**Kick-off: SK40 holder for ER32 collets**

Our customers run machining centres with size 40 steep-taper spindles. They want one holder that takes any round-shank cutter, drill or tap and reaches down beside a vice. We plan 3,000 a year, sold without collet, pull stud or spanner. Works cost should stay under 55 euros.

It has to fit:
- Spindle and tool changer: DIN 69871 SK40 taper and flange, with gripper groove, key slots and notch, and the DIN 69873 chip pocket.
- Pull stud: DIN 69872, M16 with a 17 mm pilot.
- Collets: DIN 6499 ER32, for shanks of 2 to 20 mm. Nut and nose must each interchange with standard M40 x 1.5 ones.
- The customer's ER32 UM spanner: six 6.5 mm slots on a 50 mm nut.

Targets:
- With a tool clamped, the nut's face stands at least 70 mm ahead of the flange and at most 115 mm ahead of the gauge plane.
- Mass as sold: 1.6 kg at most, for the smaller changers.
- Collet seat true to the taper within 0.005 mm.
- 12,000 rpm at balance grade G6.3.
- Side force of 2 kN at the cutter's tip, 150 mm ahead of the gauge plane; cutting torque of 100 N m on a 20 mm shank; drawbar pull up to 12 kN.
- Operators pull 400 N on a 250 mm spanner. A wedged collet must come out without a hammer.
- A replacement tool must return to the same length. The setting must be adjustable over at least 15 mm with the tool in place, and must not drift.
- Coolant arrives through the spindle at up to 70 bar and must reach the tool.
- 200 tool changes a day for five years, among chips and coolant.

We are a precision turning and grinding shop. There is no money for forming dies on this size, and one fitter assembles and checks the line by hand.

The designer's answer:

**What the standards leave open**

Much of this holder is fixed before I start. The taper, flange, stud seat, collet seat, nose thread and spanner slots all come from neighbours. What I can choose is the part between flange and nose, the inside of the nut, the way tool length is set, and how everything is made.

I work out the loads first. The spanner gives 400 N x 0.25 m = 100 N m. With friction of 0.1, the nut's thread resists with a lever of about 2.5 mm and its cone with about 2.9 mm, so the thrust on the collet is 100 / 0.0054 = 18.5 kN. I size the pieces for 20 kN. The side force bends the holder with 2 kN x 150 mm = 300 N m at the gauge plane. Five years of changes, at 250 days a year, make 250,000 seatings of the taper.

**Reach against mass**

A short holder with its nut face 70 mm from the gauge plane would be lighter. The flange ends at 19.1 mm, though, so it would reach only 51 mm, and the brief wants 70. I put the nose's end face at 88 mm. With a collet clamped, the nut's face then stands 96.3 to 100.7 mm out, depending on how far the collet closes.

The barrel behind the nut is 44 mm across. A 50 mm barrel, flush with the nut, would be stiffer. It would add 443 mm² x 49.4 mm of steel, or 0.17 kg, and bring the holder to the 1.6 kg limit. The deeper drive slot would also cut into it, because that slot's floor lies 22.8 mm from the axis. At 22 mm radius the cutter runs out over the barrel.

The weakest section in bending is the relief behind the nose thread, 37.7 mm outside and about 27 mm inside. It sees 2 kN x 80 mm = 160 N m, which gives 41 MPa. The barrel and the neck are lower.

**Hard taper, tough threads**

The taper needs a hard skin for 250,000 seatings, and the collet seat for the collets wedged into it. The same piece carries three threads that should stay tough. A through-hardened steel makes me choose one or the other. I take 20MnCr5, carburised to 58 to 62 HRC, with the M40, M22 and M16 threads painted with stop-off so that they stay at about 30 HRC.

The body is turned from bar. That cuts away more than 2.5 kg of steel for each holder, but a forged blank needs dies we have no money for. After turning come milling, hardening, blackening and grinding. Taper, seat and nose thread are ground in one holding, because the 0.005 mm runout depends on it; I put 0.003 mm on the drawing. The wheel needs room to run out, so there is a 43.6 mm neck ahead of the taper and a 23.5 mm relief, 3 mm wide, behind the seat.

**A nut that also pulls**

A collet wedged in an 8 degree seat can stay there when the nut is slackened, so the nut has to pull it. A separate extraction ring would do that, but it is another piece to make and fit. I cut a lip from the solid instead. It is a 32.6 mm bore set 1.3 mm off centre, between 6.7 and 8 mm behind the nut's face. On its wide side it comes to 15 mm from the axis and reaches 1.5 mm behind the collet's 33 mm head. On the other side it clears the head. The operator tilts the collet in and clicks it straight; the 37 mm recess in front of the lip gives room for that.

The lip must not touch the nose before the collet has closed. Closing by 1 mm on the diameter takes 0.5 / tan 8° = 3.6 mm of collet travel, plus 0.5 / tan 30° = 0.9 mm between collet and nut, about 4.4 mm in all. From first contact with an open collet, the nut has 4.7 mm.

A nut with a rolling cone would remove the cone's friction and roughly double the thrust. It also needs a bearing, and the cost aim rules it out. I keep the plain 30 degree cone, ground and oiled.

The nut is 42CrMo4, turned from bar, slotted, hardened and ground, with thread and cone ground in one holding. Its thinnest ring, across the thread relief and the spanner slots, has 560 mm², so 20 kN gives 36 MPa. The thread's lead angle is 0.7 degrees, far below the friction angle, so the nut locks itself.

**Setting the length from behind**

The tool's end needs an adjustable stop. A screw entered from the tail would have to pass the M16 stud thread, and a 20 mm shank could not follow it back. So the screw enters from the nose, through the collet seat, which narrows to 22.4 mm. M22 x 1.5 just passes there, and its thread has a 20.4 mm core that lets a 20 mm shank in. The screw is 18 mm long in 36.5 mm of thread, so it moves 18.5 mm with its whole length engaged.

No bore opens in the middle of its front, so even a 2 mm shank has something to stand on. Its back has a 5 mm hexagon socket for a long key through the tail. Two 5 mm holes beside the socket pass coolant. A 1.5 mm slot joins them and runs right across the front to the rim. It feeds the end of a tool with its own coolant hole, and takes a screwdriver when no tool is in. If it ended at the holes, a shank of 18 mm or more would shut them, and backing the screw off half a turn to free them would move the stop by 0.75 mm and lose the set length.

The setting must not drift. A lock nut would need a second long key and take its own length out of the 18.5 mm of travel, and glue would end the adjustment. I press two nylon pellets into the screw's sides, where the body's thread crests bite about 0.7 mm into them. I estimate 0.4 N m of drag, still to be tested. Spinning the 45 g screw up to speed in one second takes about 0.003 N m.

**Balance**

G6.3 at 12,000 rpm allows 5 µm x 1,430 g = 7 g mm. The notch, the chip pocket and the unequal slots leave about 56 g mm. Three 3.5 mm holes in the root of the gripper groove, on the heavy side, take out 3 x 0.84 g x 22 mm, which is about the same. They stay clear of the flanks that the changer grips.

The nut stops at a different angle each time, so it must be balanced alone. Its lip is out by 835 mm² x 1.3 mm x 1.3 mm of steel, or 11 g mm. Four 2 mm holes in the back face offset that.

**Putting it together**

Nothing is bought in except bar and nylon rod. The fitter washes and demagnetises the ground pieces, presses the pellets into the stop screw and runs it in from the nose by its slot. He fits the nut with a master collet and test bar, measures runout, takes them out, oils the holder and runs the nut home by hand.

**Check against the brief**

- Standard interfaces: met as drawn, with the 44.45 mm taper, M16 and its 17 mm pilot, M40 x 1.5, and six 6.5 mm slots on 50 mm; gauges prove them on each batch.
- Reach: met, 77 mm ahead of the flange at the least and 100.7 mm from the gauge plane at the most, against 70 and 115.
- Mass: met, 1.43 kg of 1.6.
- Seat runout: 0.003 mm on the drawing; to be tested on every piece.
- Balance: to be tested on the balancing machine.
- Side force: met, 41 MPa in bending at the nose's thread relief, where the collet's 20 kN over 548 mm² adds at most 37 MPa. Trebled for the undercut's 0.8 mm radius, the bending is 123 MPa, against a fatigue limit of about 400 MPa at 30 HRC.
- Drawbar: met. Even if the ring around the stud's pilot relief carried all 12 kN, its 327 mm² would see 37 MPa, or 111 MPa with a notch, under the same limit.
- Cutting torque: to be tested. At friction 0.1 and 18.5 kN of thrust, the seat alone gives about 76 N m on a 20 mm shank; the nut's cone has to add the rest. Its squeeze of 18.5 kN / tan 35.7° = 26 kN adds 26 N m at most, and closing the collet uses some of that. If the test falls short, the plain cone needs a coating with less friction, and nut and nose must be worked out again for the higher thrust.
- Spanner load: met. Lengthwise, 20 kN gives 36 MPa in the nut's wall and at most 37 MPa in the nose's thread relief. The cone also spreads the nut's front ring with 20 kN / tan 30° / 2π = 5.5 kN, or about 120 MPa over 45 mm², and the wedged collet spreads the nose with about 13 kN, or 58 MPa on average over 225 mm². Even trebled for corners and thin spots, the highest is 360 MPa, against yields of about 1,230 MPa in the nut and 700 MPa in the body.
- Collet removal: to be tested. For a badly stuck collet I estimate up to 850 MPa in the lip, against a yield of about 1,230.
- Length setting: 18.5 mm, met for shanks that reach the screw. Missed for short tools held only in the collet. For these the stop screw must, before release, take slim extension pins that follow the shank into the collet; their lengths, their hold in the slotted front and their share of the 55 euros have to be worked out. The model doesn't have these pins yet. Drift and the return to length are to be tested.
- Coolant: met for shanks up to 12 mm, which leave about half of each hole open. To be tested for thicker ones, which cover more. From 18 mm the shank covers all of it, and the coolant gets out through the front slot's two ends. In the 20.4 mm thread core each end opens 1.5 x 1.2 mm beside an 18 mm shank, but only 1.5 x 0.2 mm beside a 20 mm one, so the flow there is to be tested too.
- Life: to be tested over 250,000 seatings among chips and coolant, for wear and rust.
- Cost: not costed; to be worked out against the 55 euros before release. Bar stock, the solid lip and the plain cone serve it.
- One fitter: 3,000 a year is 12 a day, or 40 minutes each; his work has to be timed.

Some weak spots stay open. The holder has no seal, so with a slit collet the coolant sprays along the tool; feeding through the tool needs a sealed collet and stud, and the buyer has yet to be asked whether that will do. An empty nut must only be run home by hand, because its thin lip then takes the thrust. The nut needs a warning, which the model doesn't have yet, and the lip has to be worked out for the spanner's 100 N m. First samples must show that the stop-off keeps the threads soft and that the M40 threads grind true on their flanks.

design.py (build123d, millimetres) builds the pieces and their assembly, and ends with product, the parts list, where each made piece names the folder of its shop programs. Its other words: bodies: what moves as one, the first standing still; joins: how the copies of a body hold; joints: a tree, each at 0 in the pose drawn; holds_by: the pair that keeps a setting, or hand, or load; stops: copies that meet at the end of a range; order: each copy with the way it comes from, and how far; show: about six seconds of the product at work; stands: false if it is held, hung or bolted down; mounted: what a wall, door or bench holds; comes_out: pulls right out; part_of: the larger machine; yearly: how many are made in a year; spec: the ratings, loads, sizes and flows of such a product; tolerances: datums, sizes and fits that matter, by piece.

FILE: design.py
"""SK40 ER32 collet chuck, nominal gauge length 100, as sold: without collet and pull stud.

Body, nut and stop screw have their axis on X, with the tool's end toward +X.
A turned outline is a list of corners, (x, r) or (x, r, corner radius).
"""
from math import cos, radians, sin, sqrt, tan

from build123d import *


TAN30 = tan(radians(30))
EDGE = 0.5  # broken edges
PITCH = 1.5  # of the nut's and the stop screw's threads
THREAD_HEIGHT = 0.613 * PITCH  # ISO metric, outside
THREAD_ALLOWANCE = 0.1  # taken off the diameter for 6g, onto it for 6H; threads are drawn at their basic size
UNDERCUT_RADIUS = 0.8

# Body: DIN 69871 SK40 taper and flange; x = 0 is the gauge plane
GAUGE_D = 44.45
TAPER = 7 / 24  # on the diameter
TAIL_X = -68.4
TAIL_RADIUS = 1
TAPER_END_X = 0.5
NECK_D = 43.6  # run-out for the grinding wheel
FLANGE_D = 63.55
FLANGE_BACK_X = 3.2
FLANGE_FRONT_X = 19.1
GROOVE_X = 11.1  # 60 degree groove for the tool changer
GROOVE_ROOT_D = 56.25
GROOVE_ROOT_W = 3.75
GROOVE_BALL_D = 7
GROOVE_OVER_BALLS = 72.3
DRIVE_SLOT_W = 16.2  # 16.1 H12, drawn in its band
DRIVE_FLOOR_TOP = 25
DRIVE_FLOOR_BOTTOM = 22.8
DRIVE_CHAMFER = 1
NOTCH = 18.5  # both faces of the orientation notch, from the axis
ROOT_RADIUS = 0.5  # in the slots, the notch and the chip pocket
CHIP_D = 10  # DIN 69873 data chip pocket
CHIP_DEPTH = 4.6
BALANCE_D = 3.5  # holes in the groove's root, clear of its flanks, offset notch, pocket and slots
BALANCE_HOLES = (-5.5, 0, 5.5)  # side by side
BALANCE_DEPTH = 11.5
BALANCE_ANGLE = 102  # from the top, away from the notch

# Body: barrel and DIN 6499 ER32 nose
BARREL_D = 44
BARREL_FILLET = 2.5
BARREL_CHAMFER = 1
BARREL_BLEND = 1
SHOULDER_X = 68.5
NOSE_X = 88
NOSE_THREAD_D = 40  # M40 x 1.5
NOSE_THREAD_L = 16
NOSE_RELIEF_D = 37.7  # DIN 76
THREAD_CHAMFER = 1.1  # to below the root
SEAT_D = 32
SEAT_ANGLE = 8
SEAT_DEPTH = 34
SEAT_CHAMFER = 0.3
SEAT_RELIEF_D = 23.5
SEAT_RELIEF_W = 3

# Body: seat for a DIN 69872 SK40 pull stud, and the passage for coolant (form AD)
CENTRE_D = 19  # mouth of the 60 degree centre
PILOT_D = 17  # H7
PILOT_DEPTH = 8.2
PILOT_RELIEF_D = 17.5
PILOT_RELIEF_W = 2
STUD_THREAD_D = 16  # M16
STUD_PITCH = 2
STUD_THREAD_DEPTH = 35  # full thread, for the standard's 32
STOP_THREAD_D = 22  # M22 x 1.5
STOP_THREAD_DEPTH = 73.5  # full thread, from the nose
STOP_HOLE_DEPTH = 83
DRILL_POINT = 140

# Clamping nut: DIN 6499 ER32, type UM; x = 0 is its front face
NUT_D = 50
NUT_L = 23.5
NUT_FACE_D = 38  # a 30 degree chamfer leads from here to the rim
NUT_BLEND = 1
NUT_MOUTH_D = 27
NUT_MOUTH_LAND = 0.3
CONE_DEPTH = 4.5  # 30 degree pressure cone
RECESS_D = 37  # room to tilt the collet's head in
LIP_FRONT = 6.7  # leaves 1.2 for the rim of the collet's head
LIP_BACK = 8  # leaves 4.7 of travel from an open collet, which closes fully in 4.4
LIP_TURNED_D = 29  # before it is bored off centre
LIP_BORE_D = 32.6  # the collet's springy head, 33 across, clicks through
LIP_OFFSET = 1.3  # brings one side into the collet's groove
LIP_CHAMFER = 0.3  # leads the head in
NUT_RELIEF_D = 40.5
NUT_RELIEF_W = 3
NUT_BALANCE_D = 2  # holes in the back face offset the lip
NUT_BALANCE_DEPTH = 5.9
NUT_BALANCE_R = 22.5
NUT_BALANCE_ANGLES = (-40, -20, 20, 40)  # from the lip's wide side
SPANNER_SLOTS = 6
SPANNER_SLOT_W = 6.5
SPANNER_SLOT_L = 15
SPANNER_FLOOR = 22
SPANNER_CHAMFER = 0.6
NUT_TURN = 18

# Length stop screw, closed in the middle to stop shanks of 2 to 20; x = 0 is its front face
STOP_L = 18
STOP_HEX = 5.05  # for a long 5 mm ISO 2936 key, from the tail or through a hollow stud
STOP_HEX_DEPTH = 7.5
STOP_PILOT_D = 5.1
STOP_PILOT_DEPTH = 11  # with room for the broach's chips
STOP_CUP_D = 14  # a 120 degree cone leads the key in
COOLANT_D = 5  # two holes beside the socket
COOLANT_R = 6.2
STOP_SLOT_W = 1.5  # joins them and runs out at the rim: feeds the tool's end, gets past a thick shank, and takes a 1.2 x 8 ISO 2380 screwdriver
STOP_SLOT_DEPTH = 2.5
STOP_X = 45  # as delivered

# Two opposite nylon pellets in the stop screw drag on the body's thread; z = 0 is a pellet's foot
PELLET_HOLE_D = 3
PELLET_D = 3.1
PELLET_L = 4
PELLET_CHAMFER = 0.5  # leads it into its hole, and under the thread
PELLET_FOOT_R = 6.95  # the thread's crests bite 0.7 into its top

# Worked out from these
FLANGE_R = FLANGE_D / 2
DRIVE_EDGE = sqrt(FLANGE_R**2 - (DRIVE_SLOT_W / 2) ** 2)  # where a slot's wall meets the rim
GROOVE_APEX_R = (GROOVE_OVER_BALLS - GROOVE_BALL_D) / 2 - GROOVE_BALL_D / 2 / sin(radians(30))
GROOVE_KNEE_R = GROOVE_APEX_R + GROOVE_ROOT_W / 2 / TAN30
GROOVE_MOUTH_W = 2 * (FLANGE_R - GROOVE_APEX_R) * TAN30
NOSE_THREAD_END_X = NOSE_X - NOSE_THREAD_L
SEAT_END_X = NOSE_X - SEAT_DEPTH
STOP_THREAD_X = SEAT_END_X - SEAT_RELIEF_W
STOP_THREAD_END_X = NOSE_X - STOP_THREAD_DEPTH
STOP_CORE_D = STOP_THREAD_D - PITCH
PILOT_END_X = TAIL_X + PILOT_DEPTH
STUD_THREAD_X = PILOT_END_X + PILOT_RELIEF_W
PASSAGE_D = STUD_THREAD_D - STUD_PITCH
NUT_X = NOSE_X + LIP_BACK  # with no collet the lip runs home on the nose
NUT_THREAD_X = -LIP_BACK - NUT_RELIEF_W
STOP_CUP_DEPTH = (STOP_CUP_D - STOP_PILOT_D) / 2 * TAN30
PELLET_SEATS = [Rot(X=angle) * Pos(-STOP_L / 2, 0, PELLET_FOOT_R) for angle in (-90, 90)]
NUT_BALANCE_HOLES = [(NUT_BALANCE_R * sin(radians(a)), -NUT_BALANCE_R * cos(radians(a))) for a in NUT_BALANCE_ANGLES]  # (y, z)
SPANNER_CHAMFER_Z = sqrt(NUT_D**2 - SPANNER_SLOT_W**2) / 2 - SPANNER_CHAMFER


def taper_r(x):
    return (GAUGE_D + TAPER * x) / 2


def seat_r(x):
    return SEAT_D / 2 - (NOSE_X - x) * tan(radians(SEAT_ANGLE))


# The body's outline, from the tail to the nose and back through the bore
STEEP_TAPER = [
    (TAIL_X, CENTRE_D / 2),
    (TAIL_X, taper_r(TAIL_X), TAIL_RADIUS),
    (TAPER_END_X, taper_r(TAPER_END_X)),
]
NECK = [
    (TAPER_END_X + (taper_r(TAPER_END_X) - NECK_D / 2) / TAN30, NECK_D / 2),
    (FLANGE_BACK_X, NECK_D / 2, UNDERCUT_RADIUS),
    (FLANGE_BACK_X, FLANGE_R - EDGE),
]
BACK_RIM = [
    (FLANGE_BACK_X + EDGE, FLANGE_R),
    (GROOVE_X - GROOVE_MOUTH_W / 2, FLANGE_R),
    (GROOVE_X - GROOVE_ROOT_W / 2, GROOVE_KNEE_R),
]
GROOVE_ROOT = [
    (GROOVE_X - GROOVE_ROOT_W / 2, GROOVE_ROOT_D / 2),
    (GROOVE_X + GROOVE_ROOT_W / 2, GROOVE_ROOT_D / 2),
]
FRONT_RIM = [
    (GROOVE_X + GROOVE_ROOT_W / 2, GROOVE_KNEE_R),
    (GROOVE_X + GROOVE_MOUTH_W / 2, FLANGE_R),
    (FLANGE_FRONT_X - EDGE, FLANGE_R),
]
BARREL = [
    (FLANGE_FRONT_X, FLANGE_R - EDGE),
    (FLANGE_FRONT_X, BARREL_D / 2, BARREL_FILLET),
    (SHOULDER_X - BARREL_CHAMFER, BARREL_D / 2, BARREL_BLEND),
    (SHOULDER_X, BARREL_D / 2 - BARREL_CHAMFER),
]
THREAD_RELIEF = [
    (SHOULDER_X, NOSE_RELIEF_D / 2, UNDERCUT_RADIUS),
    (NOSE_THREAD_END_X - (NOSE_THREAD_D - NOSE_RELIEF_D) / 2 / TAN30, NOSE_RELIEF_D / 2),
    (NOSE_THREAD_END_X, NOSE_THREAD_D / 2),
]
NOSE = [
    (NOSE_X - THREAD_CHAMFER, NOSE_THREAD_D / 2),
    (NOSE_X, NOSE_THREAD_D / 2 - THREAD_CHAMFER),
    (NOSE_X, seat_r(NOSE_X - SEAT_CHAMFER) + SEAT_CHAMFER),
]
SEAT = [
    (NOSE_X - SEAT_CHAMFER, seat_r(NOSE_X - SEAT_CHAMFER)),
    (SEAT_END_X, seat_r(SEAT_END_X)),
]
PASSAGE = [
    (SEAT_END_X, SEAT_RELIEF_D / 2),
    (STOP_THREAD_X, SEAT_RELIEF_D / 2),
    (STOP_THREAD_X, STOP_THREAD_D / 2),
    (STOP_THREAD_END_X, STOP_THREAD_D / 2),
    (STOP_THREAD_END_X, STOP_CORE_D / 2),
    (NOSE_X - STOP_HOLE_DEPTH, STOP_CORE_D / 2),
    (NOSE_X - STOP_HOLE_DEPTH - (STOP_CORE_D - PASSAGE_D) / 2 / tan(radians(DRILL_POINT / 2)), PASSAGE_D / 2),
    (TAIL_X + STUD_THREAD_DEPTH, PASSAGE_D / 2),
    (TAIL_X + STUD_THREAD_DEPTH, STUD_THREAD_D / 2),
    (STUD_THREAD_X, STUD_THREAD_D / 2),
    (STUD_THREAD_X, PILOT_RELIEF_D / 2),
    (PILOT_END_X, PILOT_RELIEF_D / 2),
]
PILOT = [
    (PILOT_END_X, PILOT_D / 2),
    (TAIL_X + (CENTRE_D - PILOT_D) / 2 / TAN30, PILOT_D / 2),
]
BODY_OUTLINE = STEEP_TAPER + NECK + BACK_RIM + GROOVE_ROOT + FRONT_RIM + BARREL + THREAD_RELIEF + NOSE + SEAT + PASSAGE + PILOT

# The nut's outline, the same way round
NUT_OUTSIDE = [
    (-NUT_L, NOSE_THREAD_D / 2 + EDGE),
    (-NUT_L, NUT_D / 2, NUT_BLEND),
    (-(NUT_D - NUT_FACE_D) / 2 * TAN30, NUT_D / 2, NUT_BLEND),
    (0, NUT_FACE_D / 2, NUT_BLEND),
    (0, NUT_MOUTH_D / 2),
]
NUT_CONE = [
    (-NUT_MOUTH_LAND, NUT_MOUTH_D / 2),
    (-CONE_DEPTH, NUT_MOUTH_D / 2 + (CONE_DEPTH - NUT_MOUTH_LAND) * TAN30),
]
NUT_BORE = [
    (-CONE_DEPTH, RECESS_D / 2),
    (-LIP_FRONT, RECESS_D / 2),
    (-LIP_FRONT, LIP_TURNED_D / 2),
    (-LIP_BACK, LIP_TURNED_D / 2),
    (-LIP_BACK, NUT_RELIEF_D / 2),
    (NUT_THREAD_X, NUT_RELIEF_D / 2),
    (NUT_THREAD_X, NOSE_THREAD_D / 2),
    (-NUT_L + EDGE, NOSE_THREAD_D / 2),
]
NUT_OUTLINE = NUT_OUTSIDE + NUT_CONE + NUT_BORE

# The stop screw's outline
STOP_OUTSIDE = [
    (-STOP_L, STOP_THREAD_D / 2 - THREAD_CHAMFER),
    (-STOP_L + THREAD_CHAMFER, STOP_THREAD_D / 2),
    (-THREAD_CHAMFER, STOP_THREAD_D / 2),
    (0, STOP_THREAD_D / 2 - THREAD_CHAMFER),
]
STOP_BORE = [
    (0, 0),
    (-STOP_L + STOP_PILOT_DEPTH + STOP_PILOT_D / 2 / tan(radians(DRILL_POINT / 2)), 0),
    (-STOP_L + STOP_PILOT_DEPTH, STOP_PILOT_D / 2),
    (-STOP_L + STOP_CUP_DEPTH, STOP_PILOT_D / 2),
    (-STOP_L, STOP_CUP_D / 2),
]


def half_section(corners):
    """The half section of a turned piece, with its corners rounded."""
    with BuildSketch() as section:
        Polygon(*[corner[:2] for corner in corners], align=None)
        for x, r, radius in [corner for corner in corners if len(corner) == 3]:
            fillet(section.vertices().sort_by_distance((x, r, 0))[0], radius)
    return section.sketch


def make_body():
    flange_end = Plane.YZ.offset(FLANGE_BACK_X - UNDERCUT_RADIUS)
    through = FLANGE_FRONT_X + BARREL_FILLET - flange_end.origin.X
    with BuildPart() as body:
        revolve(half_section(BODY_OUTLINE), Axis.X)

        # Drive slots for the spindle's keys, with chamfered mouths
        with BuildSketch(flange_end):
            for floor, angle in (DRIVE_FLOOR_TOP, 0), (DRIVE_FLOOR_BOTTOM, 180):
                with Locations(Rot(Z=angle)):
                    with Locations((0, floor)):
                        RectangleRounded(DRIVE_SLOT_W, FLANGE_R, ROOT_RADIUS, align=(Align.CENTER, Align.MIN))
                    with Locations((0, DRIVE_EDGE - DRIVE_CHAMFER)):
                        half, rise = DRIVE_SLOT_W / 2, 3 * DRIVE_CHAMFER
                        Polygon((-half, 0), (half, 0), (half + rise, rise), (-half - rise, rise), align=None)
        extrude(amount=through, mode=Mode.SUBTRACT)

        # Orientation notch
        with BuildSketch(flange_end):
            with Locations((-NOTCH, NOTCH)):
                RectangleRounded(FLANGE_R, FLANGE_R, ROOT_RADIUS, align=(Align.MAX, Align.MIN))
        extrude(amount=through, mode=Mode.SUBTRACT)

        # Data chip pocket
        with Locations((GROOVE_X, 0, DRIVE_FLOOR_TOP)):
            Hole(CHIP_D / 2, CHIP_DEPTH)
        fillet(body.edges(Select.LAST).filter_by(GeomType.CIRCLE).sort_by(Axis.Z)[0], ROOT_RADIUS)

        # Balancing holes
        with Locations([Rot(X=-BALANCE_ANGLE) * Pos(GROOVE_X, y, GROOVE_ROOT_D / 2) for y in BALANCE_HOLES]):
            Hole(BALANCE_D / 2, BALANCE_DEPTH)
    return body.part


def make_nut():
    with BuildPart() as spanner_slot:
        with BuildSketch(Plane.XY.offset(SPANNER_FLOOR)):
            SlotOverall(2 * SPANNER_SLOT_L, SPANNER_SLOT_W)
        extrude(amount=NUT_D / 2 - SPANNER_FLOOR)
        with BuildSketch(Plane.XY.offset(SPANNER_CHAMFER_Z)):
            SlotOverall(2 * SPANNER_SLOT_L, SPANNER_SLOT_W)
        extrude(amount=2 * SPANNER_CHAMFER, taper=-45)

    with BuildPart() as nut:
        revolve(half_section(NUT_OUTLINE), Axis.X)

        # Off-centre bore that leaves the extraction lip
        with BuildSketch(Plane.YZ.offset(-LIP_BACK)):
            with Locations((0, LIP_OFFSET)):
                Circle(LIP_BORE_D / 2)
        extrude(amount=LIP_BACK - LIP_FRONT, mode=Mode.SUBTRACT)
        chamfer(nut.edges(Select.LAST).filter_by(GeomType.CIRCLE).sort_by(Axis.X)[0], LIP_CHAMFER)

        # Balancing holes
        with BuildSketch(Plane.YZ.offset(-NUT_L)):
            with Locations(NUT_BALANCE_HOLES):
                Circle(NUT_BALANCE_D / 2)
        extrude(amount=NUT_BALANCE_DEPTH, mode=Mode.SUBTRACT)

        # Slots for an ER32 UM spanner
        with Locations([Rot(X=360 / SPANNER_SLOTS * i) for i in range(SPANNER_SLOTS)]):
            add(spanner_slot.part, mode=Mode.SUBTRACT)
    return nut.part


def make_stop_screw():
    with BuildPart() as screw:
        revolve(half_section(STOP_OUTSIDE + STOP_BORE), Axis.X)

        # Blind socket in the back
        with BuildSketch(Plane.YZ.offset(-STOP_L)):
            RegularPolygon(STOP_HEX / 2, 6, major_radius=False)
        extrude(amount=STOP_HEX_DEPTH, mode=Mode.SUBTRACT)

        # Coolant holes, and the slot across them from rim to rim
        with Locations(Plane.YZ), Locations((0, COOLANT_R), (0, -COOLANT_R)):
            Hole(COOLANT_D / 2)
        with BuildSketch(Plane.YZ):
            Rectangle(STOP_SLOT_W, 2 * STOP_THREAD_D)
        extrude(amount=-STOP_SLOT_DEPTH, mode=Mode.SUBTRACT)

        # Holes for the pellets
        with Locations(PELLET_SEATS):
            Cylinder(PELLET_HOLE_D / 2, STOP_THREAD_D / 2, align=(Align.CENTER, Align.CENTER, Align.MIN), mode=Mode.SUBTRACT)
    return screw.part


def make_lock_pellet():
    with BuildPart() as pellet:
        Cylinder(PELLET_D / 2, PELLET_L, align=(Align.CENTER, Align.CENTER, Align.MIN))
        chamfer(pellet.edges().filter_by(GeomType.CIRCLE), PELLET_CHAMFER)
    return pellet.part


AXIS_Z = 30.5

if __name__ == "__main__":
    assembly = Compound(children=[
        Location((0, 0, AXIS_Z)) * make_body(),  # Body-1
        Location((STOP_X, 0, AXIS_Z)) * make_stop_screw(),  # Stop screw-1
        *[Location((STOP_X, 0, AXIS_Z)) * seat * make_lock_pellet() for seat in PELLET_SEATS],  # Lock pellet
        Location((NUT_X, 0, AXIS_Z), (NUT_TURN, 0, 0)) * make_nut(),  # Clamping nut-1
    ])


def thread(male, d, pitch, start, end):
    return {"male": male, "d": d, "pitch": pitch, "from": [start, 0, 0], "to": [end, 0, 0]}


TURN = 360 / PITCH  # degrees for a millimetre
NUT_OFF = (NUT_L - LIP_BACK) * TURN
STOP_IN = (STOP_THREAD_END_X + STOP_L - STOP_X) * TURN  # to the end of the full thread
STOP_OFF = (STOP_THREAD_X + STOP_L - STOP_X) * TURN

product = {
    "name": "SK40 ER32 collet chuck",
    "yearly": 3000,
    "part_of": "machining centre",
    "pieces": {
        # On body and nut, what is ground is bright (seat, pilot, cone and M40 threads too) and all else stays black
        "Body": {"folder": "body", "material": "case-hardening steel 20MnCr5", "finish": "ground steel", "inside": "blackened steel",
                 "threads": [thread(True, NOSE_THREAD_D, PITCH, NOSE_X, NOSE_THREAD_END_X),
                             thread(False, STOP_THREAD_D, PITCH, STOP_THREAD_X, STOP_THREAD_END_X),
                             thread(False, STUD_THREAD_D, STUD_PITCH, STUD_THREAD_X, TAIL_X + STUD_THREAD_DEPTH)]},
        "Clamping nut": {"folder": "clamping_nut", "material": "alloy steel 42CrMo4", "finish": "ground steel", "inside": "blackened steel",
                         "threads": [thread(False, NOSE_THREAD_D, PITCH, -NUT_L, NUT_THREAD_X)]},
        "Stop screw": {"folder": "stop_screw", "material": "alloy steel 42CrMo4", "finish": "blackened steel",
                       "threads": [thread(True, STOP_THREAD_D, PITCH, 0, -STOP_L)]},
        "Lock pellet": {"folder": "lock_pellet", "material": "PA6", "finish": "white plastic"},
    },
    "bodies": {"body": ["Body-1"], "nut": ["Clamping nut-1"], "stop": ["Stop screw-1", "Lock pellet-1", "Lock pellet-2"]},
    "joins": [["Lock pellet-1", "Stop screw-1", "press"], ["Lock pellet-2", "Stop screw-1", "press"]],
    "joints": [
        # Locks itself under the collet's thrust; empty, the nut is only run home by hand
        {"name": "clamp", "type": "screw", "on": "body", "moves": "nut", "at": [NOSE_X, 0, AXIS_Z], "axis": [1, 0, 0],
         "pitch": PITCH, "range": [0, NUT_OFF], "comes_out": True},
        {"name": "length", "type": "screw", "on": "body", "moves": "stop", "at": [STOP_X, 0, AXIS_Z], "axis": [1, 0, 0],
         "pitch": PITCH, "range": [STOP_IN, STOP_OFF], "comes_out": True, "holds_by": ["Lock pellet-1", "Body-1"]},
    ],
    "stops": [{"joint": "clamp", "at": 0, "between": ["Clamping nut-1", "Body-1"]}],
    # Stop screw and nut are screwed in over the last of their way, not pushed
    "order": [
        {"put": ["Body-1"]},
        {"group": "stop screw", "steps": [
            {"put": ["Stop screw-1"]},
            {"put": ["Lock pellet-1"], "from": [0, 1, 0], "travel": 6},
            {"put": ["Lock pellet-2"], "from": [0, -1, 0], "travel": 6},
        ]},
        {"put": ["@stop screw"], "from": [1, 0, 0], "travel": 70},
        {"put": ["Clamping nut-1"], "from": [1, 0, 0], "travel": 20},
    ],
    "show": [
        {"move": {"clamp": 6 * 360}, "seconds": 2.5},
        {"move": {"length": 4 * 360}, "seconds": 1},
        {"move": {"clamp": 0}, "seconds": 2.5},
    ],
    "stands": False,
    "mounted": ["Body-1"],  # by its taper, in a spindle or a bench fixture
    "spec": {
        "mates": [["Body-1", "SK40 holder"], ["Body-1", "SK40 stud seat"], ["Body-1", "ER32 chuck"], ["Clamping nut-1", "ER32 nut"]],
        "size": [NUT_X - TAIL_X, FLANGE_D, 2 * AXIS_Z],
        "grams": 1430,
        "rpm": 12000,
        "loads": [
            {"joint": "clamp", "newton_metres": 100},  # spanner
            {"on": "Clamping nut-1", "newtons": 20000, "way": [1, 0, 0], "at": [NUT_X - CONE_DEPTH / 2, 0, AXIS_Z]},  # the collet, on the cone
            {"on": "Body-1", "newtons": 12000, "way": [-1, 0, 0], "at": [STUD_THREAD_X, 0, AXIS_Z]},  # drawbar
            {"on": "Body-1", "newtons": 2000, "way": [0, 1, 0], "at": [150, 0, AXIS_Z]},  # cutting force, at the tool's tip
        ],
        # Form AD, with no seal of its own: a slit collet sprays along the tool, and feeding through it takes a sealed collet and stud
        "flows": [{"of": "coolant", "bar": 70, "in": [PILOT_END_X, 0, AXIS_Z], "out": [NUT_X - CONE_DEPTH, 0, AXIS_Z], "bore": 5}],
    },
    "tolerances": {
        # Datums: the taper, and a drive slot's wall
        "Body": {"general": "ISO 2768-mK", "datums": [[TAIL_X / 2, taper_r(TAIL_X / 2), 0], [FLANGE_FRONT_X - 2, DRIVE_SLOT_W / 2, GROOVE_KNEE_R]], "features": [
            # Taper, ISO 1947 class AT3: up to 0.003 steeper over its length, never flatter
            {"at": [0, GAUGE_D / 2, 0], "size": [-0.005, 0.005], "angle": "AT3", "ra": 0.4},
            # Collet seat, running within 0.003 to the taper, and the nose's face from which its mouth is gauged
            {"at": [NOSE_X - 1, seat_r(NOSE_X - 1), 0], "size": [0, 0.02], "angle": "AT6", "position": 0.003, "ra": 0.4},
            {"at": [NOSE_X, SEAT_D / 2 + 1.5, 0], "place": 0.05},
            # Nose thread, on its flanks
            {"at": [NOSE_X - NOSE_THREAD_L / 2, NOSE_THREAD_D / 2, 0], "thread": "6g", "position": 0.01, "ra": 0.8},
            # Stud's pilot
            {"at": [PILOT_END_X - 1, PILOT_D / 2, 0], "size": "H7", "position": 0.02, "ra": 0.8},
            # Flange: rim, back face, and the groove's flanks for 0.05 over the balls
            {"at": [FLANGE_FRONT_X - 2, FLANGE_R, 0], "size": [-0.1, 0], "position": 0.02},
            {"at": [FLANGE_BACK_X, GROOVE_ROOT_D / 2, 0], "place": 0.1},
            *[{"at": [GROOVE_X + side * (FLANGE_R - 1 - GROOVE_APEX_R) * TAN30, -(FLANGE_R - 1), 0], "place": 0.012} for side in (-1, 1)],
            # The drive slots' four walls: H12, and in line
            *[{"at": [FLANGE_FRONT_X - 2, y * DRIVE_SLOT_W / 2, z * GROOVE_KNEE_R], "place": 0.04} for y in (-1, 1) for z in (-1, 1)],
            # Chip pocket
            {"at": [GROOVE_X, CHIP_D / 2, DRIVE_FLOOR_TOP - CHIP_DEPTH / 2], "size": "H11"},
        ]},
        # Datums: the thread's flanks, ground to 6H, and the front face
        "Clamping nut": {"general": "ISO 2768-mK", "datums": [[NUT_THREAD_X - 2, NOSE_THREAD_D / 2, 0], [0, NUT_FACE_D / 2 - 2, 0]], "features": [
            # Pressure cone
            {"at": [-NUT_MOUTH_LAND - 2, NUT_MOUTH_D / 2 + 2 * TAN30, 0], "size": [-0.03, 0.03], "angle": "+-5 min", "position": 0.01, "ra": 0.4},
            # Lip: its bore and both faces
            {"at": [-LIP_FRONT - 0.5, 0, LIP_OFFSET - LIP_BORE_D / 2], "size": [-0.05, 0.05], "position": 0.1},
            *[{"at": [-depth, 0, -SEAT_D / 2], "place": 0.05} for depth in (LIP_FRONT, LIP_BACK)],
        ]},
    },
}
